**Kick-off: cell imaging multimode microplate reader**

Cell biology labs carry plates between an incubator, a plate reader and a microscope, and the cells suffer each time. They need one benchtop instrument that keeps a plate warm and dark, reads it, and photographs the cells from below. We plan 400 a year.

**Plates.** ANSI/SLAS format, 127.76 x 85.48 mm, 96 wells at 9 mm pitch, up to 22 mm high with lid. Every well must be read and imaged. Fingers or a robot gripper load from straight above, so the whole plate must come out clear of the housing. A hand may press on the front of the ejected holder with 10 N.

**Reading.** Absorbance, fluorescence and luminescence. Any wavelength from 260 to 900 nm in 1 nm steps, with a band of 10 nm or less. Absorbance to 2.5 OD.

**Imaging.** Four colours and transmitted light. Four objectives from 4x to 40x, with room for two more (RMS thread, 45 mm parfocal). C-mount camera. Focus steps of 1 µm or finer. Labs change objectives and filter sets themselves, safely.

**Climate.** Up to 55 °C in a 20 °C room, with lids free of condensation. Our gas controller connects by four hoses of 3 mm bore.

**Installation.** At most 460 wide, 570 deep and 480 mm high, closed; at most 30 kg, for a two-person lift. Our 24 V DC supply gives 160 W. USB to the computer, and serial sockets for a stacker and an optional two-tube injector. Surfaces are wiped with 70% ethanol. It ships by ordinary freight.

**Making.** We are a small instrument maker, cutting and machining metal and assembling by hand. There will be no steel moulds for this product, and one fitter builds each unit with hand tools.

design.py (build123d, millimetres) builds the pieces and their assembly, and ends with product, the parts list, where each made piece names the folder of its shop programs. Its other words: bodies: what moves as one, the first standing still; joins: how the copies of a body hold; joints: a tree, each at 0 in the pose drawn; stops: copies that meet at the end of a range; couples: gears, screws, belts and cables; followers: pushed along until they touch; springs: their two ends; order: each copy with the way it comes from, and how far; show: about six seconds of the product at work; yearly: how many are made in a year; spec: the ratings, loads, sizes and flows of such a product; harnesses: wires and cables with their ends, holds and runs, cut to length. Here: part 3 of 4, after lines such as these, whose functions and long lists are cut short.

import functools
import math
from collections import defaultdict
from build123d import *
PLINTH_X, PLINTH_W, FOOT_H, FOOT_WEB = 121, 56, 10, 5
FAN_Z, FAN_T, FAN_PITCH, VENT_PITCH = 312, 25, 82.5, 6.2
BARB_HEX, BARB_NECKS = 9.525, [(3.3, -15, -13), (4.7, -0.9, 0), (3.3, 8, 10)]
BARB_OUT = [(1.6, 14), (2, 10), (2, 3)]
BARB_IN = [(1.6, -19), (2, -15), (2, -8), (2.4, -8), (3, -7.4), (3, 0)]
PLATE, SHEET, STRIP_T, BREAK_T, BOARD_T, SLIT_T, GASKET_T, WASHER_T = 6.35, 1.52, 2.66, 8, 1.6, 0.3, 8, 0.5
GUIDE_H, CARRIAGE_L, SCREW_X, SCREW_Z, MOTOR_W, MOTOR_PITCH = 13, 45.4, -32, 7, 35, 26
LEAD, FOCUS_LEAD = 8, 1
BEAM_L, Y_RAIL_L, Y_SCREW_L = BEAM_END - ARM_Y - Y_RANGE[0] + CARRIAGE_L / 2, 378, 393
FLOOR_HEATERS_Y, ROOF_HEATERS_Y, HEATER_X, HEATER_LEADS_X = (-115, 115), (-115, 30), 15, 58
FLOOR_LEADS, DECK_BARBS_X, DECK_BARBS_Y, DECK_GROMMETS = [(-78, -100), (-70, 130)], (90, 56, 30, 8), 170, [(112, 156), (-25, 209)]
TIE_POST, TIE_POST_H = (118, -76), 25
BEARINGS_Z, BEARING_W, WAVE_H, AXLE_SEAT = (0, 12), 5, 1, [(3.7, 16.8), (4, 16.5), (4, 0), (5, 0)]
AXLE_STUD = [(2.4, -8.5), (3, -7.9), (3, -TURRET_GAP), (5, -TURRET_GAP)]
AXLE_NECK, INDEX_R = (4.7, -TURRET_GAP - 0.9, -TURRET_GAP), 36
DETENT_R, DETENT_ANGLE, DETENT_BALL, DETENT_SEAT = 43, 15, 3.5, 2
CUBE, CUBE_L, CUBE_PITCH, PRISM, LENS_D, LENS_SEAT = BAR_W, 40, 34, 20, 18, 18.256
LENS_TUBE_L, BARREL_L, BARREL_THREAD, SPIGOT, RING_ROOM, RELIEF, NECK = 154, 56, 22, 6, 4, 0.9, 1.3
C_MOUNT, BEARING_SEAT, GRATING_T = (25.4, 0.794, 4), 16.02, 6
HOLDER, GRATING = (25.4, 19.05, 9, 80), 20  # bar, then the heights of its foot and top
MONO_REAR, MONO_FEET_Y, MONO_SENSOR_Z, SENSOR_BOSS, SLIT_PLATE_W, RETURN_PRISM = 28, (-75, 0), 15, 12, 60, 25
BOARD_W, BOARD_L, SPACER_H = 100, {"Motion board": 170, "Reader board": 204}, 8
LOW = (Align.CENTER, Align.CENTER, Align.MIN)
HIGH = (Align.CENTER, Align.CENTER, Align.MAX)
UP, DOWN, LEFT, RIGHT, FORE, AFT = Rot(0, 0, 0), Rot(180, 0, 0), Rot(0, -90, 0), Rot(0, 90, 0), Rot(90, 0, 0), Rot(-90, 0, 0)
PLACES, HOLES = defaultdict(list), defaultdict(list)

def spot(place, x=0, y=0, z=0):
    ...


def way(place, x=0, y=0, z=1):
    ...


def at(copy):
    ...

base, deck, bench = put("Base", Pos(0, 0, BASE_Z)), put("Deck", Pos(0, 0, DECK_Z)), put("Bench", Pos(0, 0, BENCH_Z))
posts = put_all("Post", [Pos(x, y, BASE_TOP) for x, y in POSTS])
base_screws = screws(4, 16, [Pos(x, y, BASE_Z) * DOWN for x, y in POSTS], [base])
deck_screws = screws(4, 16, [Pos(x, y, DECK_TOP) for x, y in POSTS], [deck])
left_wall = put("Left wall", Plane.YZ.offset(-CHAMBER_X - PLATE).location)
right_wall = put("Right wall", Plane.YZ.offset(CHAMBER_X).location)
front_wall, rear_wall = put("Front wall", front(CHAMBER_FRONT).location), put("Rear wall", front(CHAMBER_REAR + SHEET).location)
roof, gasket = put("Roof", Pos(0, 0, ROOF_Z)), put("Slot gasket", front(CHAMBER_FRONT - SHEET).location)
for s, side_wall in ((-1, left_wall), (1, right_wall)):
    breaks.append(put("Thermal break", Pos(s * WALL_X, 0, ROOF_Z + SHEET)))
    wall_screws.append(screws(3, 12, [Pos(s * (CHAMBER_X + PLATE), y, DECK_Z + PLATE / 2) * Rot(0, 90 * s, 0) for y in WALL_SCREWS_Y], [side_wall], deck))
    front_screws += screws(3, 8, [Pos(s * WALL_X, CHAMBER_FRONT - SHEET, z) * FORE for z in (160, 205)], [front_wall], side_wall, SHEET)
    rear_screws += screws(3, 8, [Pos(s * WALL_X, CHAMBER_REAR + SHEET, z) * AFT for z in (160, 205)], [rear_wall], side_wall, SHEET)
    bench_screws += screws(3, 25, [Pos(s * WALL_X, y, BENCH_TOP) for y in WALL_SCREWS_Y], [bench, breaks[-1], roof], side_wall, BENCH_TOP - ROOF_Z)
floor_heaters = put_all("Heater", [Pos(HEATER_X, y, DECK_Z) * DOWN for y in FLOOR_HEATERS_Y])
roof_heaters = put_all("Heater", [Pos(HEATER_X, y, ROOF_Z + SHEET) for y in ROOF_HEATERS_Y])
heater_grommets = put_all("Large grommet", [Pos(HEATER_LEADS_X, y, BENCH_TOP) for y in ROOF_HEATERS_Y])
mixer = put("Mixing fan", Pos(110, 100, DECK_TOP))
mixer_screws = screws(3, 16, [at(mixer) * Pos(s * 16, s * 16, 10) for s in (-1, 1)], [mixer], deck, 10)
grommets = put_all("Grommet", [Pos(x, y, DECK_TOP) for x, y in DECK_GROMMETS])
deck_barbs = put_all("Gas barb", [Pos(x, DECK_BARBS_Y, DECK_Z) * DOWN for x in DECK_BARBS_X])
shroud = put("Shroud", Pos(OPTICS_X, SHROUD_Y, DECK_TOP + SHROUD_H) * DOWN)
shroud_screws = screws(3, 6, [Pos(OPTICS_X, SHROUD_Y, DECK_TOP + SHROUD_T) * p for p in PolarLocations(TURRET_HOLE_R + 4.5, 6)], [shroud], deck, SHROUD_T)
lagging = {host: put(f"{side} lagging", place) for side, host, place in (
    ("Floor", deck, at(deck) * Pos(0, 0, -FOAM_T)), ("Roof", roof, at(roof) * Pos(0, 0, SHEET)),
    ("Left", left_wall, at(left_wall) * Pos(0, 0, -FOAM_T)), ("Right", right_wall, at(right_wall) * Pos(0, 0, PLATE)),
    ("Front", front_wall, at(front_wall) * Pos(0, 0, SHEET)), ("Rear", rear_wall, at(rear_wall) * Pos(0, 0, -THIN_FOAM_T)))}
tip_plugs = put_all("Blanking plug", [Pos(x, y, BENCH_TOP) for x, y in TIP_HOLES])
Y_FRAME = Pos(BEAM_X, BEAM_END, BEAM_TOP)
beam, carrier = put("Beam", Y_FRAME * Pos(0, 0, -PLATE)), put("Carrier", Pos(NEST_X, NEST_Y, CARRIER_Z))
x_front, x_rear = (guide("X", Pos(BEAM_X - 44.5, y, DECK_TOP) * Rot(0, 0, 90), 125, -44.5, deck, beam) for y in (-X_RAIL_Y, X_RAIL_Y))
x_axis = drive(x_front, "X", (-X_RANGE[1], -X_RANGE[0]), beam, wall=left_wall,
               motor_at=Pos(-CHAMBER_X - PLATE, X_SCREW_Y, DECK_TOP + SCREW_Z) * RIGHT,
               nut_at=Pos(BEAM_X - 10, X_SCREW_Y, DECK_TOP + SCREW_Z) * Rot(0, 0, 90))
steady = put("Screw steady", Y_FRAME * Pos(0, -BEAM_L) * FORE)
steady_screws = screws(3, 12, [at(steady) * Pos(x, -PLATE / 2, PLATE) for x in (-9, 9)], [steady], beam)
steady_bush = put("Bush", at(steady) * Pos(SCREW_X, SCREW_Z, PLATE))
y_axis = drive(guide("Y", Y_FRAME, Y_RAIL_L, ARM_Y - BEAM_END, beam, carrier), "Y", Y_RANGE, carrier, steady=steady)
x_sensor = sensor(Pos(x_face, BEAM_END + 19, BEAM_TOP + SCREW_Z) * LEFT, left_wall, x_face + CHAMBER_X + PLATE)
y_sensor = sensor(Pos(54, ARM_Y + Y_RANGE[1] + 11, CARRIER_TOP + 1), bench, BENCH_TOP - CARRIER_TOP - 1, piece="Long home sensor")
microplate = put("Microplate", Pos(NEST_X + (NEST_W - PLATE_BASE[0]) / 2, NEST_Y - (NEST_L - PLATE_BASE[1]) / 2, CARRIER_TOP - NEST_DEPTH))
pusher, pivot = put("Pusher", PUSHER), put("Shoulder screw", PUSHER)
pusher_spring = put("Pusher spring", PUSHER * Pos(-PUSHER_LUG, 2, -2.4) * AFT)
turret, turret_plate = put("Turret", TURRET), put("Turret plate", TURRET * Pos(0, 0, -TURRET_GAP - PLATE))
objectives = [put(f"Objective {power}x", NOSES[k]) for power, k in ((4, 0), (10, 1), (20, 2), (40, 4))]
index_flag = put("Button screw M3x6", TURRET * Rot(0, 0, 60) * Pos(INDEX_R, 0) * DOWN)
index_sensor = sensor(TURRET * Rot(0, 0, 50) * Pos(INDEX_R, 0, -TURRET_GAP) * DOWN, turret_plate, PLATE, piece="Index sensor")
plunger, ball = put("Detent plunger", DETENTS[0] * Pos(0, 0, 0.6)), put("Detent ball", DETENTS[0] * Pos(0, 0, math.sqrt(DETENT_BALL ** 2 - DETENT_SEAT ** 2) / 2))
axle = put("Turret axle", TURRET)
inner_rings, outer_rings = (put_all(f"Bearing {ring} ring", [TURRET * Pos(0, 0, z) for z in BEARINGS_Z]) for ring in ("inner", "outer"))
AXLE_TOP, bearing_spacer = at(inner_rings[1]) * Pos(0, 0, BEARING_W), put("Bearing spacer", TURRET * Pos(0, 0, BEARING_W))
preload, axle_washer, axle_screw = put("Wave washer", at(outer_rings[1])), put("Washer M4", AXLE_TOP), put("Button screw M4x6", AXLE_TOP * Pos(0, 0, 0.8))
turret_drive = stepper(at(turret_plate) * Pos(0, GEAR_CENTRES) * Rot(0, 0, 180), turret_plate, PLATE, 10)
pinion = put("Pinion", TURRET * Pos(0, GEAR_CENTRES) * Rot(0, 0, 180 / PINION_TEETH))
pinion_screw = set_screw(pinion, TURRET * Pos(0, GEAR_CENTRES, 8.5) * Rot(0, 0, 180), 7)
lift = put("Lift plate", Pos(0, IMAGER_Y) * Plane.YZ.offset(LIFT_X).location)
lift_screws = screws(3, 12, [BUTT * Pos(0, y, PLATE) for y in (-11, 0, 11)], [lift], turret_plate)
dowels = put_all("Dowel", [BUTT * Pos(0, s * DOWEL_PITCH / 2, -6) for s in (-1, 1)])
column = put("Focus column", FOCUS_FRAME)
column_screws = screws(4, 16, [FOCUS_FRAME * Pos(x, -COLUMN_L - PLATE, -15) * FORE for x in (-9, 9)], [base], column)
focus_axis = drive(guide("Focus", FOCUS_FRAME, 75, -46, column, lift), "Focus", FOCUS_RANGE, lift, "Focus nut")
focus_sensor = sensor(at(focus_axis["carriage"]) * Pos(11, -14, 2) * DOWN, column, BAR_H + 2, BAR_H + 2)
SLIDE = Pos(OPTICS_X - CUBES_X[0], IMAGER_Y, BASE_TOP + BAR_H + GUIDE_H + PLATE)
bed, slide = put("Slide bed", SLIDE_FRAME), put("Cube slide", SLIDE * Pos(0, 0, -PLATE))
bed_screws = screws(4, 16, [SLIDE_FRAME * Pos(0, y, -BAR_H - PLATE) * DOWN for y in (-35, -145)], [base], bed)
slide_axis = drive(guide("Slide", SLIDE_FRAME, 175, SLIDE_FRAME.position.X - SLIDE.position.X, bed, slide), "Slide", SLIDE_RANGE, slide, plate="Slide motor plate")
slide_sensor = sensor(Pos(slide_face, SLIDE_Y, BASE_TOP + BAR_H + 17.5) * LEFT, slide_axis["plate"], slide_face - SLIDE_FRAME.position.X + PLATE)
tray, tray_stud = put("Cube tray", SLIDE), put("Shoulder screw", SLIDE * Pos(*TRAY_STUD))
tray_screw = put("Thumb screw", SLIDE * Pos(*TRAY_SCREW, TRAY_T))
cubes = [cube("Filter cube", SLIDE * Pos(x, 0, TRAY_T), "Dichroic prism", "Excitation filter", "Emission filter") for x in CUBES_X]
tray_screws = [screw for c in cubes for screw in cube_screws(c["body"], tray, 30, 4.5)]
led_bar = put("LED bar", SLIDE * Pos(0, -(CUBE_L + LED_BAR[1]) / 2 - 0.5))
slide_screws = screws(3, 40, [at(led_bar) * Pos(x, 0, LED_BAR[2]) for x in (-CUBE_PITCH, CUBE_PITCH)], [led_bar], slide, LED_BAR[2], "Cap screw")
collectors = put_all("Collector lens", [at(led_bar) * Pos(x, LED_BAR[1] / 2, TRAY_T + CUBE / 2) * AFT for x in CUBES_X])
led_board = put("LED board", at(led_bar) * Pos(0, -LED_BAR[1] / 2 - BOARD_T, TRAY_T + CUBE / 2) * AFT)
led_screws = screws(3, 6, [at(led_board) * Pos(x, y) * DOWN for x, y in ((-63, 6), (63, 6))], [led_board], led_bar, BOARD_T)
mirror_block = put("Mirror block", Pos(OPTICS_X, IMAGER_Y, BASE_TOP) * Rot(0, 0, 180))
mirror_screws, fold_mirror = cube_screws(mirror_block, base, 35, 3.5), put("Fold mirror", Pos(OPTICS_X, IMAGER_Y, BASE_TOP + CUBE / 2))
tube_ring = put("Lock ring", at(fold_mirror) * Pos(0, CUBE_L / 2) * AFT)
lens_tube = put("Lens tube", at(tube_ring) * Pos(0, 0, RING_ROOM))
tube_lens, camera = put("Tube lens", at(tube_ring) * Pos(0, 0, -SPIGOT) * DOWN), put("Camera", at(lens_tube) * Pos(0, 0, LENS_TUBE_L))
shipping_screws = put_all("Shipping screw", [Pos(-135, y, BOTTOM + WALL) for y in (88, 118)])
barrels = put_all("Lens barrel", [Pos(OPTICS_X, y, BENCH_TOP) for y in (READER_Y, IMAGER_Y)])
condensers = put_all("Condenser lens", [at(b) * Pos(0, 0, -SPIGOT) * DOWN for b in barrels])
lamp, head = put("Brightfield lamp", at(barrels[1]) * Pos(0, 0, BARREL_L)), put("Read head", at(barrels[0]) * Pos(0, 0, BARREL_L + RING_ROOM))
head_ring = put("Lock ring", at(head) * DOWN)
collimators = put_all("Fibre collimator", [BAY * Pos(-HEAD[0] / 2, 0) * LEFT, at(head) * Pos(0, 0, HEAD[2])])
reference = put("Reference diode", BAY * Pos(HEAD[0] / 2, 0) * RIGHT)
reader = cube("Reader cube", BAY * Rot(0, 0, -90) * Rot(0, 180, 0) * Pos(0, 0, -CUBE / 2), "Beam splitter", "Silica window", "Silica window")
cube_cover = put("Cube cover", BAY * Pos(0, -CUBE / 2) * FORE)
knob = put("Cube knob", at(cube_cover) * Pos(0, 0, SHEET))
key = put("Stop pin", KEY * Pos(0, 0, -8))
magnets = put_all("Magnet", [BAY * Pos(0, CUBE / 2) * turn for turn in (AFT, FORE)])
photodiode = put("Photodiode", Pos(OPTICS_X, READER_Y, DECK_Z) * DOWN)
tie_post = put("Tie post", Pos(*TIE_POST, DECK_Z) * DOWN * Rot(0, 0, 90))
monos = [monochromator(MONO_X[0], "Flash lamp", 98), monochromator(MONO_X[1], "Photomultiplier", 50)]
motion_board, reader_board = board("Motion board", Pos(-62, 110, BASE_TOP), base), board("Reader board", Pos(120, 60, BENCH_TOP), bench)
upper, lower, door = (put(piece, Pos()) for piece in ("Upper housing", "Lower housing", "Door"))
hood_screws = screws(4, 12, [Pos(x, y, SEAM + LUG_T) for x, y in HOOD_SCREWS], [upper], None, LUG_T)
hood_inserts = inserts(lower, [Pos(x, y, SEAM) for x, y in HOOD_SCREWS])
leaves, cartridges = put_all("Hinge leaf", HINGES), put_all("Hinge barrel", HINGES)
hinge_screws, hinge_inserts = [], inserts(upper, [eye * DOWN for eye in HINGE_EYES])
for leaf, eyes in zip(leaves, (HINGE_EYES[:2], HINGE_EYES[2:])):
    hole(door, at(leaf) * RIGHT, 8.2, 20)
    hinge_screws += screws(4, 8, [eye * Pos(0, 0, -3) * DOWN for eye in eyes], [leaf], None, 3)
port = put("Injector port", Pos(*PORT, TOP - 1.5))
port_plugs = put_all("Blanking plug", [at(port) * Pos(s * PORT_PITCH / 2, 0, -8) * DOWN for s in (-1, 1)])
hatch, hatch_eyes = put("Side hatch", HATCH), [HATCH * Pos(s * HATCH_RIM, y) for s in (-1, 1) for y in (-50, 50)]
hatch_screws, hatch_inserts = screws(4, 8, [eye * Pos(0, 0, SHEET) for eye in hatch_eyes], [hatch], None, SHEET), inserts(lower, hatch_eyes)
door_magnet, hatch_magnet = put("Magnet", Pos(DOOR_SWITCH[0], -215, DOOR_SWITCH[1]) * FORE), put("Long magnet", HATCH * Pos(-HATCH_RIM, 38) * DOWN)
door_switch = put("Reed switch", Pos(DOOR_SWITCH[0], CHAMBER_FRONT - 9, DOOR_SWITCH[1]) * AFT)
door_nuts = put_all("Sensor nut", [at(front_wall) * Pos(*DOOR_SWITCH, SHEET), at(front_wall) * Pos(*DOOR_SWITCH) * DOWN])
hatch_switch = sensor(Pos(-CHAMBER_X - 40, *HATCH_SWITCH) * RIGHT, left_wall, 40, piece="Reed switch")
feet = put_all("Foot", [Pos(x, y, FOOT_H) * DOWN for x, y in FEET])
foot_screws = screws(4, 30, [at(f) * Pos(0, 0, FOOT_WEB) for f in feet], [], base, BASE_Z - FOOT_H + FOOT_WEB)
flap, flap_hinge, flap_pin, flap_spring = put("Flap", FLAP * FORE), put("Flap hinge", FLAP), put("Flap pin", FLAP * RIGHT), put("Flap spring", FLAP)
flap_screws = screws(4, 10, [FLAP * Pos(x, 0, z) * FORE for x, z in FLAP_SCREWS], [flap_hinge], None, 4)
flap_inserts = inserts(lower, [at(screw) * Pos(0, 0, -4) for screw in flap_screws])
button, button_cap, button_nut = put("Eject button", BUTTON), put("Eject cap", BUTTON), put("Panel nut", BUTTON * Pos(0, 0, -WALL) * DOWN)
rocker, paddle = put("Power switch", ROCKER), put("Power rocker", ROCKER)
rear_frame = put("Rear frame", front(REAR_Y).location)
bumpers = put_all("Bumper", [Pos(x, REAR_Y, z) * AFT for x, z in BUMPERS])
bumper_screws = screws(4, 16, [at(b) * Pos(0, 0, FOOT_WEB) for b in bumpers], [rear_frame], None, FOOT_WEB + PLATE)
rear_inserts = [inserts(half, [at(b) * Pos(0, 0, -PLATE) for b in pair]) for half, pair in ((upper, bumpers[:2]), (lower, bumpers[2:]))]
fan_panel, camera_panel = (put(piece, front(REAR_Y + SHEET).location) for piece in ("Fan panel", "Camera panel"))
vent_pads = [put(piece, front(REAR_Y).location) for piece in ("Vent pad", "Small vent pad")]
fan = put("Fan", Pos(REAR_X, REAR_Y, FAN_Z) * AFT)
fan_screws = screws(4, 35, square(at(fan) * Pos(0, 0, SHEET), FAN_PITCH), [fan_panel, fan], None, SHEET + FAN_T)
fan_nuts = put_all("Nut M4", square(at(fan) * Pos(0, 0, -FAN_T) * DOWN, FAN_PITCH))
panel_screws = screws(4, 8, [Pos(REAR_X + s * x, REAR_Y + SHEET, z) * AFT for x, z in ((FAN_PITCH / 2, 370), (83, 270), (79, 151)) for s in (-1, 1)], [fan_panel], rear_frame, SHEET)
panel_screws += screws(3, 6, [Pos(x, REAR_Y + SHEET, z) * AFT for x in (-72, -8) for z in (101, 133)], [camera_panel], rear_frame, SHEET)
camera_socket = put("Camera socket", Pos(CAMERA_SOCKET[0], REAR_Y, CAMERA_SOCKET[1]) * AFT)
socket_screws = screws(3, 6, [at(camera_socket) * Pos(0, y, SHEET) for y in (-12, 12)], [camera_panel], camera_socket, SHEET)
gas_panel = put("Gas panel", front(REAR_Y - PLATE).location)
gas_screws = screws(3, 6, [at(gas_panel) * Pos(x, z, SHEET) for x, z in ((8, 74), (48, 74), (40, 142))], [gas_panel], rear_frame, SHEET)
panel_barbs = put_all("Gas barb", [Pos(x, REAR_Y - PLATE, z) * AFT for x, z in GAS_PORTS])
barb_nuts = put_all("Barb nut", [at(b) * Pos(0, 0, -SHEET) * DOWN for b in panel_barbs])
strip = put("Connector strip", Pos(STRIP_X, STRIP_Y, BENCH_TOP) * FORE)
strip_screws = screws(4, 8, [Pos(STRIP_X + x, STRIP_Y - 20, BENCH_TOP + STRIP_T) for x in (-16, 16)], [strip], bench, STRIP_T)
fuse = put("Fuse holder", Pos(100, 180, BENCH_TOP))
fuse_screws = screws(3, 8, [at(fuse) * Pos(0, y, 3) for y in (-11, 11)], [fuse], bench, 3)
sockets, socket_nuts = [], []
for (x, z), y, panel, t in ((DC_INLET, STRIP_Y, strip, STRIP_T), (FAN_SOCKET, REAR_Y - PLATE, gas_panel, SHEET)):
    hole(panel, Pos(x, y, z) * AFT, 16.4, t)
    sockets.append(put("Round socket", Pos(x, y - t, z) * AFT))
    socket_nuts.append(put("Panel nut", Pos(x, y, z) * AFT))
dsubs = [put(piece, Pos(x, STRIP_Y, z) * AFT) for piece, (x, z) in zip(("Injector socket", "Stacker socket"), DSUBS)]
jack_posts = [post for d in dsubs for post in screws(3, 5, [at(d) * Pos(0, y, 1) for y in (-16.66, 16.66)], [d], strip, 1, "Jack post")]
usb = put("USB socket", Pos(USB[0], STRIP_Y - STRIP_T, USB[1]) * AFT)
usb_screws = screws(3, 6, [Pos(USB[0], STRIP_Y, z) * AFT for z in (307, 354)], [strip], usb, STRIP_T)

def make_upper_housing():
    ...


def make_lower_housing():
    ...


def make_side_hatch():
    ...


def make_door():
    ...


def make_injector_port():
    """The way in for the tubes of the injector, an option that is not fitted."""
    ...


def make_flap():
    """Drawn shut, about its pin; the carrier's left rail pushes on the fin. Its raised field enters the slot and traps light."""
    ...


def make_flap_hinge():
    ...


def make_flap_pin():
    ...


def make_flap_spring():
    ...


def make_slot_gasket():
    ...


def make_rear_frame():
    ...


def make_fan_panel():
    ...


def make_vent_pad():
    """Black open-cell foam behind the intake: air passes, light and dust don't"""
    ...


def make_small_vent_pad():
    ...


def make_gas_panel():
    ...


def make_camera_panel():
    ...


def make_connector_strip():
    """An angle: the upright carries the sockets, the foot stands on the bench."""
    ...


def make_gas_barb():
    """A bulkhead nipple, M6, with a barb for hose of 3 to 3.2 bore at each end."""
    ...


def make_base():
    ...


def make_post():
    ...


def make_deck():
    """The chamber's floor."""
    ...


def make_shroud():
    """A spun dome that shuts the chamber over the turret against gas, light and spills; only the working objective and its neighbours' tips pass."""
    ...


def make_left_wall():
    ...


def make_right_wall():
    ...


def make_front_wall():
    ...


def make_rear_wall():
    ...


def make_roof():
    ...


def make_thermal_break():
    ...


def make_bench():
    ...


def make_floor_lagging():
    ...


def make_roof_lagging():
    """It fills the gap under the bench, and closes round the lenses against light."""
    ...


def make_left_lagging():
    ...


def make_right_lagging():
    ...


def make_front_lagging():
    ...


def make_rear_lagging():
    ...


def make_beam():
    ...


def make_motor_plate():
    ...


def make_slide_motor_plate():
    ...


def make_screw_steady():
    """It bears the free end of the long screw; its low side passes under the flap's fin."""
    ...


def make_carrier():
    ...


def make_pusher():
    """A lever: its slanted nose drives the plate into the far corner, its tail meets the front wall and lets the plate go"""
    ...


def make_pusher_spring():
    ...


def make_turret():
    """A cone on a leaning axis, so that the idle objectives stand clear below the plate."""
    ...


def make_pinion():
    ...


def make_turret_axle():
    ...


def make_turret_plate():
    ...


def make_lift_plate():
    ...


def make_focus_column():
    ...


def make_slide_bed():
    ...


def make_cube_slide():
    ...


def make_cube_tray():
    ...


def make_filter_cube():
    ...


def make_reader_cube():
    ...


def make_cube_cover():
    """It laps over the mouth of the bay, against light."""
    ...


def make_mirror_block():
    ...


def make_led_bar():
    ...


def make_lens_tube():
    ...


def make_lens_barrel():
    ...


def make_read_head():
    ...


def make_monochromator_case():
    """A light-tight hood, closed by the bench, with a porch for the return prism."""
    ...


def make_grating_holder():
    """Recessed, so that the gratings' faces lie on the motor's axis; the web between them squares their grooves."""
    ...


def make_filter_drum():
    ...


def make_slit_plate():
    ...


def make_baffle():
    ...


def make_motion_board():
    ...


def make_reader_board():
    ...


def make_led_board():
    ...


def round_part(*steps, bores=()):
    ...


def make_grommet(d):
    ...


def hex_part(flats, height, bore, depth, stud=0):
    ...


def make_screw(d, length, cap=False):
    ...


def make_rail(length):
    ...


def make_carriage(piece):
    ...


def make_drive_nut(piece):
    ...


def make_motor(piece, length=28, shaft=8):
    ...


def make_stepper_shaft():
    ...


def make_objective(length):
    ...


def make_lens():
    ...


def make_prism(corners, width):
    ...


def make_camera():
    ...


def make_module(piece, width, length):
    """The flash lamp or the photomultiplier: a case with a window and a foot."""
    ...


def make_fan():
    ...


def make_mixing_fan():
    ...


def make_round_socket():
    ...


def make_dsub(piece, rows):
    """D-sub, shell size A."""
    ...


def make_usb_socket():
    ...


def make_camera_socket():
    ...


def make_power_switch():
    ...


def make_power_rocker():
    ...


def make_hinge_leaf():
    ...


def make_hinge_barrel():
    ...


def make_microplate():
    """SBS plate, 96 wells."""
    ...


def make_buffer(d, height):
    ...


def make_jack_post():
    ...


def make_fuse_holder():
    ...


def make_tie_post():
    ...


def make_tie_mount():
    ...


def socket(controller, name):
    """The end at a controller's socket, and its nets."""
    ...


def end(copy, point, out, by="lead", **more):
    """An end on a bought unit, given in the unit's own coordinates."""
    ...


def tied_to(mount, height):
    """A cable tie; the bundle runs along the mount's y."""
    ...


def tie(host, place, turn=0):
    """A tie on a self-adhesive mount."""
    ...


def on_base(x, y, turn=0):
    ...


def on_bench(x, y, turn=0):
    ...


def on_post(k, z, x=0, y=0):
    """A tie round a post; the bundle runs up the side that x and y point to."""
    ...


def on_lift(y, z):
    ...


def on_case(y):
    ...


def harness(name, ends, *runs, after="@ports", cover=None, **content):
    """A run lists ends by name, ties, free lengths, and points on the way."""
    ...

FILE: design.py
def leads(controller, name, unit, amps, *route, threaded=False, **more):
    """The wires from one unit to its socket; those that are threaded through a grommet get their housing afterwards."""
    plug, nets = socket(controller, name)
    plug["fitted_in_place"] = threaded
    wires = [[net, f"plug.{k}", f"unit.{k}", f"AWG26 flex {colour}", amps] for k, (net, colour) in enumerate(zip(nets, COLOURS), 1)]
    return harness(name, {"unit": unit, "plug": plug}, ["unit", *route, "plug"], wires=wires, **more)


def screened(name, unit, *route):
    """The screened cable from a detector to the reader board."""
    plug, nets = socket(reader_board, name)
    cores = [[net, str(k), str(k), colour, 0.04] for k, (net, colour) in enumerate(zip(nets, COLOURS), 1)]
    cable = {"kind": f"{len(nets)}x0.08 screened cable", "d": 2.8, "from": "plug", "to": "unit", "cores": cores}
    return harness(name, {"unit": unit, "plug": plug}, ["unit", *route, "plug"], cables=[cable])


def line(name, kind, d, a, b, *route):
    """A ready-made cable, light guide or hose."""
    return harness(name, {"a": a, "b": b}, ["a", *route, "b"], cables=[{"kind": kind, "d": d, "from": "a", "to": "b"}])


def motor_end(motor, side):
    """The leads leave a motor's flank on that side of the product."""
    place = Pos(spot(at(motor), z=-11)) * side
    return {"on": motor, "by": "lead", "at": spot(place, z=MOTOR_W / 2), "out": way(place)}


COLOURS, MOUNTS = ("red", "blue", "green", "black", "white"), defaultdict(list)
inlet_tie, fork = on_bench(158, 177, 90), on_base(95, 160, 90)
harnesses = [
    harness("Supply", {"inlet": end(sockets[0], (0, 0, -14), DOWN, "solder", pitch=5), "plug": socket(motion_board, "IN")[0],
                       "fuse": end(fuse, (13, 0, 7), RIGHT, "solder", pitch=6, row=[0, 1, 0]),
                       "switch": end(rocker, (0, 0, -14), DOWN, "spade 4.8", pitch=10, row=[1, 0, 0])},
            ["inlet", 55, inlet_tie], ["fuse", 75, inlet_tie],
            [inlet_tie, 175, [185, 177, 225], [175, 172, 150], on_post(3, 70, x=1), 110, [135, 150, 50], fork],
            [fork, 155, [46, 158, 80], [0, 158, 88], "plug"],
            [fork, 190, [150, 140, 42], [155, 80, 40], on_base(142, 30), 75, on_base(142, -40), 160, [154, -110, 45], [135, -138, 55], "switch"],
            wires=[["DC_24V", "inlet.1", "fuse.1", "AWG18 red", 5.4], ["FUSED_24V", "fuse.2", "switch.1", "AWG18 brown", 5.4],
                   ["+24V", "switch.2", "plug.1", "AWG18 orange", 5.4], ["GND", "inlet.2", "plug.2", "AWG18 black", 5.4]]),
    harness("Link", {"a": socket(motion_board, "LINK")[0], "b": socket(reader_board, "LINK")[0]},
            ["a", 225, [-5, 165, 105], [40, 148, 100], [110, 150, 85], on_post(3, 80, y=-1), 245, [175, 140, 145], [182, 110, 225], [178, 90, 285], "b"],
            wires=[["+24V", "a.1", "b.1", "AWG18 red", 2.8], ["GND", "a.2", "b.2", "AWG18 black", 2.8],
                   ["TX>RX", "a.3", "b.4", "AWG22 blue", 0.01], ["RX>TX", "a.4", "b.3", "AWG22 green", 0.01]], cover="ties"),
    # What comes from the front lies on the base, and leaves the way from the side hatch free
    leads(motion_board, "SLIDE", motor_end(slide_axis["motor"], AFT), 0.8, 70, on_base(-52, -35), 100, [-35, 20, 60]),
    leads(motion_board, "SHOME", end(slide_sensor[0], (0, 0, 35), UP), 0.02, 80, on_base(-68, -25), 120, [-50, 30, 60]),
    leads(motion_board, "LED", {"board": led_board, "ref": "J1"}, 0.3, 95, [116, -115, 92], tie(slide, SLIDE * Pos(0, -116), 90), 155, [0, -142, 62], on_base(30, -142, 90),
          55, [52, -150, 41], on_base(30, -159, 90), 105, on_base(-70, -159, 90), 160, on_base(-98, -25), 80, [-98, 20, 55]),
    leads(motion_board, "X", motor_end(x_axis["motor"], DOWN), 0.8, 165, [-160, -95, 80], on_base(-142, -25), 145, [-125, 35, 50], [-115, 68, 75]),
    leads(motion_board, "EJECT", end(button, (0, -8, -12), FORE, "solder", pitch=3, row=[1, 0, 0]), 0.01, 210, [135, -208, 140], [95, -185, 80], on_base(60, -173, 90),
          135, on_base(-70, -173, 90), 180, on_base(-112, -25), 100, [-112, 30, 55]),
    leads(motion_board, "ZONE1", end(floor_heaters[0], (FLOOR_LEADS[0][0] - HEATER_X, FLOOR_HEATERS_Y[0] - FLOOR_LEADS[0][1], 1), UP), 1,
          100, on_post(0, 50, y=1), 105, on_base(-127, -25), 150, [-119, 45, 48], [-117, 85, 70]),
    leads(motion_board, "ZONE2", end(floor_heaters[1], (FLOOR_LEADS[1][0] - HEATER_X, FLOOR_HEATERS_Y[1] - FLOOR_LEADS[1][1], 1), UP), 1, 120),
    leads(motion_board, "XHOME", end(x_sensor[0], (0, 0, 35), UP), 0.02, 135, [-188, 185, 165], on_post(1, 70, y=-1), 75, [-120, 135, 80]),
    leads(motion_board, "HATCH", end(hatch_switch[0], (0, 0, 50), UP), 0.01, 125, [-108, 115, 115]),
    leads(motion_board, "Y", motor_end(y_axis["motor"], UP), 0.8, 50, tie(y_axis["plate"], Y_FRAME * Pos(6, PLATE, 18) * AFT, 90),
          170, [30, 206, 199], [45, 208, 183], tie(deck, at(grommets[1]) * Pos(30, 0), 90), 195, spot(at(grommets[1]), z=4), spot(at(grommets[1]), z=-20), [-80, 190, 105],
          cover="sleeve", after="@stage", threaded=True),
    leads(motion_board, "INDEX", end(index_sensor[0], (0, 0, 35), UP), 0.02, 80, [80, 20, 58], on_lift(64, 62), 160, [80, 95, 70], [30, 95, 80]),
    leads(motion_board, "TURRET", motor_end(turret_drive["motor"], RIGHT), 0.5, 45, on_lift(62, 80), 150, [75, 86, 82], [20, 80, 82]),
    leads(motion_board, "FOCUS", motor_end(focus_axis["motor"], LEFT), 0.8, 160, [20, 132, 110]),
    leads(motion_board, "FHOME", end(focus_sensor[0], (0, 0, 35), UP), 0.02, 85, [166, 105, 52], on_base(130, 122, 90), 180, [85, 122, 42], [46, 122, 75]),
    leads(reader_board, "FLASH", end(monos[0]["unit"], (22, -82, 15), RIGHT), 0.3, 95, on_bench(-15, -30, 90), 135, [20, -5, 260], [55, -3, 282]),
    leads(reader_board, "BRIGHT", end(lamp, (0, 0, 22), UP), 0.05, 110, [65, -26, 330]),
    screened("PMT", end(monos[1]["unit"], (13, -46, 30), RIGHT), 125, [50, 8, 300]),
    screened("REF", end(reference, (0, 0, 12), UP), 165, [145, -25, 325]),
    screened("DIODE", end(photodiode, (0, 0, 12), UP), 92, [62, -72, 121], tied_to(tie_post, TIE_POST_H), 175, [175, -80, 150], [188, -80, 215], on_bench(155, -80, 90), 180, [125, -55, 270], [145, -20, 310]),
    leads(reader_board, "DOOR", end(door_switch, (0, 0, 50), UP), 0.01, 105, [-15, -145, 265], on_bench(30, -145, 90), 105, on_bench(110, -105), 125, [140, -45, 275]),
    leads(reader_board, "ZONE3", end(roof_heaters[0], (HEATER_LEADS_X - HEATER_X, 0, 1), UP), 1, 95, [68, -108, 260], on_bench(95, -70), 160, [125, -5, 285]),
    leads(reader_board, "ZONE4", end(roof_heaters[1], (HEATER_LEADS_X - HEATER_X, 0, 1), UP), 1, 90, [64, 28, 278]),
    leads(reader_board, "EX", motor_end(monos[0]["motor"], FORE), 0.5, 165, on_case(-29), 195, [110, 85, 320]),
    leads(reader_board, "EXDRUM", motor_end(monos[0]["drum drive"]["motor"], AFT), 0.5, 165, on_case(-47), 195, [110, 60, 315]),
    leads(reader_board, "EM", motor_end(monos[1]["motor"], RIGHT), 0.5, 170, [50, 135, 335], [68, 90, 305]),
    leads(reader_board, "EMDRUM", motor_end(monos[1]["drum drive"]["motor"], RIGHT), 0.5, 145, [55, 62, 332]),
    leads(reader_board, "EXHOME", end(monos[0]["sensor"][0], (0, 0, 35), UP), 0.02, 90, [-95, 216, 250], on_bench(-50, 196, 90), 85, [-16, 200, 243], on_bench(30, 196, 90), 120, [72, 170, 275]),
    leads(reader_board, "EMHOME", end(monos[1]["sensor"][0], (0, 0, 35), UP), 0.02, 70, on_bench(40, 212, 90), 160, [80, 175, 285]),
    # The fan brings its own leads, which are tied and plugged through the rear opening as the back goes on
    leads(reader_board, "FAN", end(fan, (40, 30, -FAN_T), DOWN), 0.1, 110, [55, 205, 275], on_bench(76, 185), 80, [86, 150, 275]),
    leads(reader_board, "YHOME", end(y_sensor[0], (0, 0, 50), UP), 0.02, 120, [58, 130, 282]),
    # Each accessory socket has a serial pair and ground only
    leads(reader_board, "INJECTOR", end(dsubs[0], (0, 0, -8), DOWN, "solder", pitch=2.3, row=[0, 0, 1]), 0.01, 195, [150, 140, 345], cover="twisted"),
    leads(reader_board, "STACKER", end(dsubs[1], (0, 0, -8), DOWN, "solder", pitch=2.7, row=[0, 0, 1]), 0.01, 145, [155, 150, 315], cover="twisted"),
    leads(reader_board, "USB", end(usb, (0, 0, -14), DOWN), 0.1, 105, [150, 160, 292], cover="twisted"),
    # The outside gas controller feeds the mixing fan through its own socket
    harness("Mixing fan", {"a": end(mixer, (0, 20, 5), AFT), "b": end(sockets[1], (0, 0, -14), DOWN, "JST XH 2", row=[1, 0, 0], fitted_in_place=True)},
            ["a", 115, spot(at(grommets[0]), z=8), spot(at(grommets[0]), z=-20), on_post(3, 70, x=-1), 150, [100, 195, 100], [45, 195, 128], "b"],
            wires=[["MIX_24V", "a.1", "b.1", "AWG26 red", 0.05], ["MIX_0V", "a.2", "b.2", "AWG26 black", 0.05]], after="@stage"),
    line("Camera cable", "USB cable", 3.5, end(camera, (0, 0, 40), UP, "micro USB", exit=[-1, 0, 0]), end(camera_socket, (0, 0, -14), DOWN, "mould"), 145, [-25, 195, 85]),
    line("Excitation guide", "fibre", 3, end(monos[0]["socket"], (0, 0, 10), UP, "SMA"), end(collimators[0], (0, 0, 14), UP, "SMA"), 190, [-105, -45, 310]),
    line("Emission guide", "fibre", 3, end(monos[1]["socket"], (0, 0, 10), UP, "SMA"), end(collimators[1], (0, 0, 14), UP, "SMA"), 238, [-25, -25, 340], [5, -60, 412]),
    *(line(f"Gas hose {k}", "PU hose 5x3", 5, end(a, (0, 0, BARB_OUT[0][1]), UP, "fitting"), end(b, (0, 0, BARB_IN[0][1]), DOWN, "fitting"), length)
      for k, (a, b, length) in enumerate(zip(deck_barbs, panel_barbs, (110, 120, 120, 120)), 1)),
]


# ---------------------------------------------------------------- assembly

def copies(piece, shape):
    return [place * shape for place in PLACES[piece]]


if __name__ == "__main__":
    assembly = Compound(children=[
        *copies("Base", make_base()),  # Base
        *copies("Post", make_post()),  # Post
        *copies("Deck", make_deck()),  # Deck
        *copies("Left wall", make_left_wall()),  # Left wall
        *copies("Right wall", make_right_wall()),  # Right wall
        *copies("Front wall", make_front_wall()),  # Front wall
        *copies("Rear wall", make_rear_wall()),  # Rear wall
        *copies("Roof", make_roof()),  # Roof
        *copies("Thermal break", make_thermal_break()),  # Thermal break
        *copies("Bench", make_bench()),  # Bench
        *copies("Slot gasket", make_slot_gasket()),  # Slot gasket
        *copies("Shroud", make_shroud()),  # Shroud
        *copies("Floor lagging", make_floor_lagging()),  # Floor lagging
        *copies("Roof lagging", make_roof_lagging()),  # Roof lagging
        *copies("Left lagging", make_left_lagging()),  # Left lagging
        *copies("Right lagging", make_right_lagging()),  # Right lagging
        *copies("Front lagging", make_front_lagging()),  # Front lagging
        *copies("Rear lagging", make_rear_lagging()),  # Rear lagging
        *copies("Beam", make_beam()),  # Beam
        *copies("Motor plate", make_motor_plate()),  # Motor plate
        *copies("Slide motor plate", make_slide_motor_plate()),  # Slide motor plate
        *copies("Screw steady", make_screw_steady()),  # Screw steady
        *copies("Carrier", make_carrier()),  # Carrier
        *copies("Pusher", make_pusher()),  # Pusher
        *copies("Pusher spring", make_pusher_spring()),  # Pusher spring
        *copies("Turret", make_turret()),  # Turret
        *copies("Pinion", make_pinion()),  # Pinion
        *copies("Turret axle", make_turret_axle()),  # Turret axle
        *copies("Turret plate", make_turret_plate()),  # Turret plate
        *copies("Lift plate", make_lift_plate()),  # Lift plate
        *copies("Focus column", make_focus_column()),  # Focus column
        *copies("Slide bed", make_slide_bed()),  # Slide bed
        *copies("Cube slide", make_cube_slide()),  # Cube slide
        *copies("Cube tray", make_cube_tray()),  # Cube tray
        *copies("Filter cube", make_filter_cube()),  # Filter cube
        *copies("Reader cube", make_reader_cube()),  # Reader cube
        *copies("Cube cover", make_cube_cover()),  # Cube cover
        *copies("Mirror block", make_mirror_block()),  # Mirror block
        *copies("LED bar", make_led_bar()),  # LED bar
        *copies("Lens tube", make_lens_tube()),  # Lens tube
        *copies("Lens barrel", make_lens_barrel()),  # Lens barrel
        *copies("Read head", make_read_head()),  # Read head
        *copies("Monochromator case", make_monochromator_case()),  # Monochromator case
        *copies("Grating holder", make_grating_holder()),  # Grating holder
        *copies("Filter drum", make_filter_drum()),  # Filter drum
        *copies("Slit plate", make_slit_plate()),  # Slit plate
        *copies("Baffle", make_baffle()),  # Baffle
        *copies("Motion board", make_motion_board()),  # Motion board
        *copies("Reader board", make_reader_board()),  # Reader board
        *copies("LED board", make_led_board()),  # LED board
        *copies("Upper housing", make_upper_housing()),  # Upper housing
        *copies("Lower housing", make_lower_housing()),  # Lower housing
        *copies("Side hatch", make_side_hatch()),  # Side hatch
        *copies("Door", make_door()),  # Door
        *copies("Injector port", make_injector_port()),  # Injector port
        *copies("Flap", make_flap()),  # Flap
        *copies("Flap hinge", make_flap_hinge()),  # Flap hinge

        *copies("Flap pin", make_flap_pin()),  # Flap pin
        *copies("Flap spring", make_flap_spring()),  # Flap spring
        *copies("Rear frame", make_rear_frame()),  # Rear frame
        *copies("Fan panel", make_fan_panel()),  # Fan panel
        *copies("Vent pad", make_vent_pad()),  # Vent pad
        *copies("Small vent pad", make_small_vent_pad()),  # Small vent pad
        *copies("Gas panel", make_gas_panel()),  # Gas panel
        *copies("Camera panel", make_camera_panel()),  # Camera panel
        *copies("Connector strip", make_connector_strip()),  # Connector strip
        *copies("Gas barb", make_gas_barb()),  # Gas barb
        *copies("Stepper shaft", make_stepper_shaft()),  # Stepper shaft
        *copies("Geared stepper shaft", make_stepper_shaft()),  # Geared stepper shaft
        *copies("Fuse holder", make_fuse_holder()),  # Fuse holder
        *copies("Camera", make_camera()),  # Camera
        *copies("Fan", make_fan()),  # Fan
        *copies("Mixing fan", make_mixing_fan()),  # Mixing fan
        *copies("Round socket", make_round_socket()),  # Round socket
        *copies("USB socket", make_usb_socket()),  # USB socket
        *copies("Camera socket", make_camera_socket()),  # Camera socket
        *copies("Power switch", make_power_switch()),  # Power switch
        *copies("Power rocker", make_power_rocker()),  # Power rocker
        *copies("Hinge leaf", make_hinge_leaf()),  # Hinge leaf
        *copies("Hinge barrel", make_hinge_barrel()),  # Hinge barrel
        *copies("Microplate", make_microplate()),  # Microplate
        *copies("X rail", make_rail(125)),  # X rail
        *copies("X carriage", make_carriage("X carriage")),  # X carriage
        *copies("X motor", make_motor("X motor")),  # X motor
        *copies("X lead screw", round_part((8, -15.9, 140))),  # X lead screw
        *copies("Y rail", make_rail(Y_RAIL_L)),  # Y rail
        *copies("Y carriage", make_carriage("Y carriage")),  # Y carriage
        *copies("Y motor", make_motor("Y motor", 26)),  # Y motor
        *copies("Y lead screw", round_part((8, -15.9, Y_SCREW_L))),  # Y lead screw
        *copies("Bush", round_part((10, -6, 0), bores=[(8.1, -6, 0)])),  # Bush
        *copies("Slide rail", make_rail(175)),  # Slide rail
        *copies("Slide carriage", make_carriage("Slide carriage")),  # Slide carriage
        *copies("Slide motor", make_motor("Slide motor")),  # Slide motor
        *copies("Slide lead screw", round_part((8, -15.9, 160))),  # Slide lead screw
        *copies("Focus rail", make_rail(75)),  # Focus rail
        *copies("Focus carriage", make_carriage("Focus carriage")),  # Focus carriage
        *copies("Focus motor", make_motor("Focus motor")),  # Focus motor
        *copies("Focus lead screw", round_part((8, -15.9, 65))),  # Focus lead screw
        *copies("Drive nut", make_drive_nut("Drive nut")),  # Drive nut
        *copies("Focus nut", make_drive_nut("Focus nut")),  # Focus nut
        *copies("Stepper", make_motor("Stepper", 20, 5)),  # Stepper
        *copies("Geared stepper", make_motor("Geared stepper", 54, 5)),  # Geared stepper
        *copies("Stop pin", round_part((4, 0, 14))),  # Stop pin
        *copies("Flag pin", round_part((4, 0, 12))),  # Flag pin
        *copies("Dowel", round_part((3, 0, 12))),  # Dowel
        *copies("Detent plunger", round_part((6, 0, 14), bores=[(DETENT_BALL + 0.06, 0, 4), (3, 11.5, 14)])),  # Detent plunger
        *copies("Detent ball", Sphere(DETENT_BALL / 2)),  # Detent ball
        *copies("Wave washer", round_part((15.8, -WAVE_H, 0), bores=[(12, -WAVE_H, 0)])),  # Wave washer
        *copies("Bearing spacer", round_part((10, 0, 7), bores=[(8.1, 0, 7)])),  # Bearing spacer
        *copies("Home sensor", round_part((8, 0, 32), (6, 32, 35))),  # Home sensor
        *copies("Index sensor", round_part((8, 0, 32), (6, 32, 35))),  # Index sensor
        *copies("Long home sensor", round_part((8, 0, 47), (6, 47, 50))),  # Long home sensor
        *copies("Reed switch", round_part((8, 0, 47), (6, 47, 50))),  # Reed switch
        *copies("Heater", Box(200, 60, 1, align=LOW)),  # Heater
        *copies("Shoulder screw", round_part((3, -6, 0), (4, 0, 4), (7, 4, 6.5))),  # Shoulder screw
        *copies("Bearing inner ring", round_part((10.6, 0, 5), bores=[(8, 0, 5)])),  # Bearing inner ring
        *copies("Bearing outer ring", round_part((16, 0, 5), bores=[(10.7, 0, 5)])),  # Bearing outer ring
        *copies("Objective 4x", make_objective(27)),  # Objective 4x
        *copies("Objective 10x", make_objective(34)),  # Objective 10x
        *copies("Objective 20x", make_objective(37)),  # Objective 20x
        *copies("Objective 40x", make_objective(41)),  # Objective 40x
        *copies("Dichroic prism", Box(PRISM, PRISM, PRISM)),  # Dichroic prism
        *copies("Excitation filter", round_part((LENS_D, -3, 0))),  # Excitation filter
        *copies("Emission filter", round_part((LENS_D, -3, 0))),  # Emission filter
        *copies("Beam splitter", Box(PRISM, PRISM, PRISM)),  # Beam splitter
        *copies("Silica window", round_part((LENS_D, -3, 0))),  # Silica window
        *copies("Collector lens", make_lens()),  # Collector lens
        *copies("Condenser lens", make_lens()),  # Condenser lens
        *copies("Tube lens", make_lens()),  # Tube lens
        *copies("Fold mirror", make_prism([(-10, -10), (10, -10), (-10, 10)], PRISM)),  # Fold mirror
        *copies("Return prism", make_prism([(0, -RETURN_PRISM), (0, RETURN_PRISM), (-RETURN_PRISM, 0)], 16)),  # Return prism
        *copies("Order filter 360", round_part((12.5, 0, 2))),  # Order filter 360
        *copies("Order filter 600", round_part((12.5, 0, 2))),  # Order filter 600
        *copies("First grating", Box(GRATING, GRATING, GRATING_T, align=HIGH)),  # First grating
        *copies("Second grating", Box(GRATING, GRATING, GRATING_T, align=HIGH)),  # Second grating
        *copies("Flash lamp", make_module("Flash lamp", 44, 98)),  # Flash lamp
        *copies("Photomultiplier", make_module("Photomultiplier", 26, 50)),
        *copies("Photodiode", round_part((12, -28, 0), (18, 0, 12))),
        *copies("Reference diode", round_part((12, -6, 0), (18, 0, 12))),  # Reference diode
        *copies("Brightfield lamp", round_part((28, 0, 22), bores=[(BARREL_THREAD, 0, 12)])),  # Brightfield lamp
        *copies("Fibre collimator", round_part((12, -6, 0), (15, 0, 8), (6.35, 8, 14))),  # Fibre collimator
        *copies("Fibre socket", round_part((8, -3.8, 0), (16, 0, 2), (6.35, 2, 10))),  # Fibre socket
        *copies("Lock ring", round_part((28, 0, 3), bores=[(BARREL_THREAD, 0, 3)])),  # Lock ring
        *copies("Cube knob", round_part((4, -6, 0), (8, 0, 20), (16, 20, 25))),  # Cube knob
        *copies("Thumb screw", round_part((4, -10, 0), (10, 0, 12), (16, 12, 17))),  # Thumb screw
        *copies("Shipping screw", round_part((6, 0, 50), (12, 50, 60), (20, 60, 66))),  # Shipping screw
        *copies("Blanking plug", round_part((8.3, -6, 0), (11, 0, 2))),  # Blanking plug
        *copies("Magnet", round_part((6, 0, 3))),  # Magnet
        *copies("Long magnet", round_part((6, 0, 6))),  # Long magnet
        *copies("Eject button", round_part((16, -14, 0), (21, 0, 3), bores=[(13.2, -7.5, 3)])),  # Eject button
        *copies("Eject cap", round_part((13, -6, 5), bores=[(3, 4.7, 5)])),  # Eject cap
        *copies("Injector socket", make_dsub("Injector socket", (9, 9, 8))),  # Injector socket
        *copies("Stacker socket", make_dsub("Stacker socket", (8, 7))),  # Stacker socket
        *copies("Foot", make_buffer(21, FOOT_H)),  # Foot
        *copies("Bumper", make_buffer(25, 17)),  # Bumper
        *copies("Panel nut", hex_part(22, 4, 16, 4)),  # Panel nut
        *copies("Sensor nut", hex_part(13, 3, 8, 3)),  # Sensor nut
        *copies("Grommet", make_grommet(8)),  # Grommet
        *copies("Large grommet", make_grommet(19)),  # Large grommet
        *copies("Barb nut", hex_part(10, 3.2, 6, 3.2)),  # Barb nut
        *copies("Spacer M3x5", hex_part(5.5, SPACER_H, 3, 6, 5)),  # Spacer M3x5
        *copies("Jack post M3x5", make_jack_post()),  # Jack post M3x5
        *copies("Nut M4", hex_part(7, 3.2, 4, 3.2)),  # Nut M4
        *copies("Insert", round_part((6.5, -8, 0), bores=[(4, -8, 0)])),  # Insert
        *copies("Set screw", round_part((3, -4, 0), bores=[(1.6, -1.5, 0)])),  # Set screw
        *copies("Tie mount", make_tie_mount()),  # Tie mount
        *copies("Tie post", make_tie_post()),  # Tie post
        *copies("Washer M3", round_part((7, 0, WASHER_T), bores=[(3.2, 0, WASHER_T)])),  # Washer M3
        *copies("Washer M4", round_part((9, 0, 0.8), bores=[(4.3, 0, 0.8)])),  # Washer M4
        *copies("Button screw M3x6", make_screw(3, 6)),  # Button screw M3x6
        *copies("Button screw M3x8", make_screw(3, 8)),  # Button screw M3x8
        *copies("Button screw M3x10", make_screw(3, 10)),  # Button screw M3x10
        *copies("Button screw M3x12", make_screw(3, 12)),  # Button screw M3x12
        *copies("Button screw M3x16", make_screw(3, 16)),  # Button screw M3x16
        *copies("Button screw M3x25", make_screw(3, 25)),  # Button screw M3x25
        *copies("Button screw M4x6", make_screw(4, 6)),  # Button screw M4x6
        *copies("Button screw M4x8", make_screw(4, 8)),  # Button screw M4x8
        *copies("Button screw M4x10", make_screw(4, 10)),  # Button screw M4x10
        *copies("Button screw M4x12", make_screw(4, 12)),  # Button screw M4x12
        *copies("Button screw M4x16", make_screw(4, 16)),  # Button screw M4x16
        *copies("Button screw M4x30", make_screw(4, 30)),  # Button screw M4x30
        *copies("Button screw M4x35", make_screw(4, 35)),  # Button screw M4x35
        *copies("Cap screw M3x8", make_screw(3, 8, cap=True)),  # Cap screw M3x8
        *copies("Cap screw M3x30", make_screw(3, 30, cap=True)),  # Cap screw M3x30
        *copies("Cap screw M3x35", make_screw(3, 35, cap=True)),  # Cap screw M3x35
        *copies("Cap screw M3x40", make_screw(3, 40, cap=True)),  # Cap screw M3x40
    ])


# ---------------------------------------------------------------- product

def made(material, finish, *names, **more):
    return {name: {"folder": name.lower().replace(" ", "_"), "material": material, "finish": finish, **more} for name in names}


def thread(male, d, pitch, start, end):
    """A thread between two points, or between two heights on the z axis."""
    start, end = (p if isinstance(p, list) else [0, 0, p] for p in (start, end))
    return {"male": male, "d": d, "pitch": pitch, "from": start, "to": end}


def tapped_threads(piece):
    return [thread(False, h["tap"], h["pitch"], h["at"], [p + h["tap_depth"] * a for p, a in zip(h["at"], h["along"])]) for h in HOLES[piece] if "tap" in h]


def bought(piece, name, material, finish, grams, *threads):
    return {piece: {"bought": name, "material": material, "finish": finish, "grams": grams, "threads": [*threads, *tapped_threads(piece)]}}


def axis_parts(name, rail, screw, lead, journal=0):
    motor_name = f"stepper motor NEMA 14, 0.8 A 3 W, with lead screw Tr8x{lead} x {screw}"
    return {**bought(f"{name} rail", f"linear guide rail MGN12 x {rail}", "steel", "steel", round(0.65 * rail)),
            **bought(f"{name} carriage", "linear ball guide block MGN12H", "steel", "steel", 54),
            **bought(f"{name} motor", motor_name, "steel", "blackened steel", 130),
            **bought(f"{name} lead screw", motor_name, "stainless steel", "steel", 25 + screw // 3, thread(True, 8, min(lead, 2), 2, screw - journal))}


ALUMINIUM, ALUMINIUM_SHEET, RESIN = "aluminium 6061-T6", "aluminium 5052-H32", "cast polyurethane"
WHITE, BLACK, BLACK_PAINT = "#e6e6e8 paint", "black anodised", "#26262b paint"
pieces = {
    **made(RESIN, WHITE, "Upper housing", "Lower housing", "Door", "Flap"),
    **made(RESIN, BLACK_PAINT, "Monochromator case"),
    **made("PA12", WHITE, "Flap hinge", "Injector port"),
    **made("PA12", "black plastic", "Pusher"),
    **made(ALUMINIUM, "aluminium", "Base", "Bench", "Motor plate", "Slide motor plate", "Screw steady", "Focus column", "Slide bed"),
    **made(ALUMINIUM, BLACK, "Deck", "Left wall", "Right wall", "Beam", "Carrier", "Turret", "Turret plate", "Lift plate", "Cube slide",
           "Filter cube", "Reader cube", "Mirror block", "LED bar", "Read head", "Grating holder", "Filter drum"),
    **made(ALUMINIUM, BLACK, "Lens tube", threads=[thread(True, BARREL_THREAD, 1, -RELIEF, -SPIGOT - RING_ROOM), thread(True, *C_MOUNT[:2], LENS_TUBE_L + RELIEF, LENS_TUBE_L + C_MOUNT[2])]),
    **made(ALUMINIUM, BLACK, "Lens barrel", threads=[thread(True, BARREL_THREAD, 1, -RELIEF, -SPIGOT), thread(True, BARREL_THREAD, 1, BARREL_L + RELIEF, BARREL_L + SPIGOT + RING_ROOM)]),
    **made(ALUMINIUM_SHEET, BLACK, "Rear wall", "Roof", "Baffle", "Cube cover"),
    **made("aluminium 3003-H14", BLACK, "Shroud"),
    **made(ALUMINIUM_SHEET, WHITE, "Front wall", "Side hatch"),
    **made(ALUMINIUM, "#18181a paint", "Rear frame"),
    **made(ALUMINIUM_SHEET, BLACK_PAINT, "Fan panel", "Camera panel"),
    **made(ALUMINIUM_SHEET, "#45484e paint", "Gas panel"),
    **made("steel DC01", BLACK_PAINT, "Connector strip"),
    **made("brass C360", "brass", "Pinion"),
    **made("brass C360", "brass", "Gas barb", threads=[thread(True, 6, 1, BARB_NECKS[1][1], -8)]),
    **made("stainless steel 303", "stainless steel", "Turret axle", threads=[thread(True, 6, 1, AXLE_NECK[1], AXLE_STUD[0][1])]),
    **made("stainless steel 303", "stainless steel", "Post"),
    **made("stainless steel 304", "stainless steel", "Flap pin", "Slit plate", "Cube tray"),
    **made("stainless spring steel 301", "stainless steel", "Pusher spring"),
    **made("stainless spring steel 301", "stainless steel", "Flap spring", flexible=True),
    **made("foam", "black foam", "Slot gasket", "Vent pad", "Small vent pad", *(name for name in PLACES if name.endswith("lagging"))),
    **made("FR4", "green plastic", "Motion board", "Reader board", "LED board"),
    **made("acetal (POM)", "black plastic", "Thermal break"),
    **axis_parts("X", 125, 140, LEAD), **axis_parts("Y", Y_RAIL_L, Y_SCREW_L, LEAD, 10), **axis_parts("Slide", 175, 160, LEAD), **axis_parts("Focus", 75, 65, FOCUS_LEAD),
    **bought("Drive nut", "anti-backlash nut block Tr8x8", "acetal (POM)", "black plastic", 10, thread(False, 8, 2, [0, -10, 0], [0, 10, 0])),
    **bought("Focus nut", "anti-backlash nut block Tr8x1", "acetal (POM)", "black plastic", 10, thread(False, 8, 1, [0, -10, 0], [0, 10, 0])),
    **bought("Stepper", "stepper motor NEMA 14, 0.9 degree, 0.5 A 2 W", "steel", "blackened steel", 80),
    **bought("Stepper shaft", "stepper motor NEMA 14, 0.9 degree, 0.5 A 2 W", "steel", "steel", 6),
    **bought("Geared stepper", "stepper motor NEMA 14 with strain wave gear 100:1, 0.5 A 2 W", "steel", "blackened steel", 190),
    **bought("Geared stepper shaft", "stepper motor NEMA 14 with strain wave gear 100:1, 0.5 A 2 W", "steel", "steel", 6),
    **bought("Home sensor", "inductive proximity sensor M8x1 x 35, range 2 mm on all metals, 5 V", "stainless steel", "steel", 12, thread(True, 8, 1, 0, 32)),
    **bought("Long home sensor", "inductive proximity sensor M8x1 x 50, range 2 mm on all metals, 5 V", "stainless steel", "steel", 16, thread(True, 8, 1, 0, 47)),
    **bought("Index sensor", "inductive proximity sensor M8x1 x 35, range 2 mm on steel, 5 V", "stainless steel", "steel", 12, thread(True, 8, 1, 0, 32)),
    **bought("Reed switch", "magnetic reed interlock switch M8x1 x 50, 24 V 0.5 A", "stainless steel", "steel", 14, thread(True, 8, 1, 0, 47)),
    **bought("Detent plunger", "spring ball plunger M6, 3 N", "stainless steel", "steel", 2, thread(True, 6, 1, 0, 14)),
    **bought("Detent ball", "spring ball plunger M6, 3 N", "stainless steel", "steel", 0.2),
    **bought("Wave washer", "wave spring washer 12 x 15.8, free height 1.6, 20 N at 1.0", "spring steel", "steel", 0.1),
    **bought("Bearing spacer", "spacer sleeve 8 x 10 x 7", "stainless steel", "steel", 1.5),
    **bought("Bush", "plain bearing bush 8 x 10 x 6, PTFE lined", "sintered bronze", "bronze", 1.3),
    **bought("Lock ring", "knurled lock ring M22x1", "aluminium", BLACK, 2, thread(False, BARREL_THREAD, 1, 0, 3)),
    **bought("Thumb screw", "knurled thumb screw M4 x 10", "stainless steel", "steel", 15, thread(True, 4, 0.7, 0, -10)),
    **bought("Shipping screw", "knurled thumb screw M6 x 50", "steel", "#c0281e paint", 32, thread(True, 6, 1, 50, 0)),
    **bought("Blanking plug", "rubber blanking plug for an 8 mm hole", "rubber", "black rubber", 0.6),
    **bought("Fuse holder", "chassis fuse holder with plug-in fuse 8 A, 32 V", "PA6", "black plastic", 8),
    **bought("Heater", "foil heater 24 V 24 W with thermistor, thermostat and thermal fuse", "polyimide", "#b8651b plastic", 20),
    **bought("Shoulder screw", "shoulder screw 4 x 4, M3", "stainless steel", "steel", 2, thread(True, 3, 0.5, 0, -6)),
    **{k: v for power in (4, 10, 20, 40) for k, v in
       bought(f"Objective {power}x", f"microscope objective {power}x, RMS", "brass", "chrome", 70, thread(True, 20.32, 0.706, 0, -4.5)).items()},
    **bought("Dichroic prism", "dichroic beamsplitter prism 20", "glass", "clear", 20),
    **bought("Excitation filter", "optical band-pass filter 18 x 3, excitation", "glass", "clear", 2),
    **bought("Emission filter", "optical band-pass filter 18 x 3, emission", "glass", "clear", 2),
    **bought("Beam splitter", "fused silica beamsplitter prism 20, 50:50, 230 to 1000 nm", "glass", "clear", 18),
    **bought("Silica window", "fused silica optical window 18 x 3", "glass", "clear", 2),
    **bought("Collector lens", "aspheric condenser lens 18, f 12", "glass", "clear", 2),
    **bought("Condenser lens", "fused silica condenser lens 18, f 30", "glass", "clear", 2),
    **bought("Tube lens", "achromatic lens 18, f 180", "glass", "clear", 2),
    **bought("Fold mirror", "right-angle prism mirror 20", "glass", "chrome", 10),
    **bought("Return prism", "fused silica right-angle prism 35 x 16", "glass", "clear", 22),
    # Both are recorded for a fixed angle of 21 degrees between their arms, and stay in focus as they turn
    **bought("First grating", "aberration-corrected concave holographic grating 20 x 20, radius 95, arms 94 and 101, 1200 lines a mm", "glass", "chrome", 6),
    **bought("Second grating", "aberration-corrected concave holographic grating 20 x 20, radius 113, arms 148 and 94, 1200 lines a mm", "glass", "chrome", 6),
    **bought("Order filter 360", "optical long-pass filter 12.5 x 2, 360 nm", "glass", "clear", 0.6),
    **bought("Order filter 600", "optical long-pass filter 12.5 x 2, 600 nm", "glass", "clear", 0.6),
    **bought("Flash lamp", "xenon flash lamp module 24 V 5 W", "aluminium", "aluminium", 170),
    **bought("Photomultiplier", "photomultiplier detector module with gain input and current output, 5 V 0.2 W", "aluminium", BLACK, 100),
    **bought("Photodiode", "silicon photodiode sensor, 200 to 1100 nm, M12x1 x 28", "aluminium", BLACK, 15, thread(True, 12, 1, 0, -28)),
    **bought("Reference diode", "silicon photodiode sensor, 200 to 1100 nm, M12x1 x 6", "aluminium", BLACK, 10, thread(True, 12, 1, 0, -6)),
    **bought("Brightfield lamp", "white LED lamp module 24 V 1 W", "aluminium", BLACK, 25, thread(False, BARREL_THREAD, 1, 0, 12)),
    **bought("Fibre collimator", "SMA fibre collimator lens M12x1", "stainless steel", "steel", 14, thread(True, 12, 1, 0, -6)),
    **bought("Fibre socket", "SMA fibre receptacle", "stainless steel", "steel", 4),
    **bought("Camera", "monochrome CMOS camera, USB 3, C-mount, 5 V 2 W", "aluminium", BLACK, 55, thread(False, 25.4, 0.794, 0, 5)),
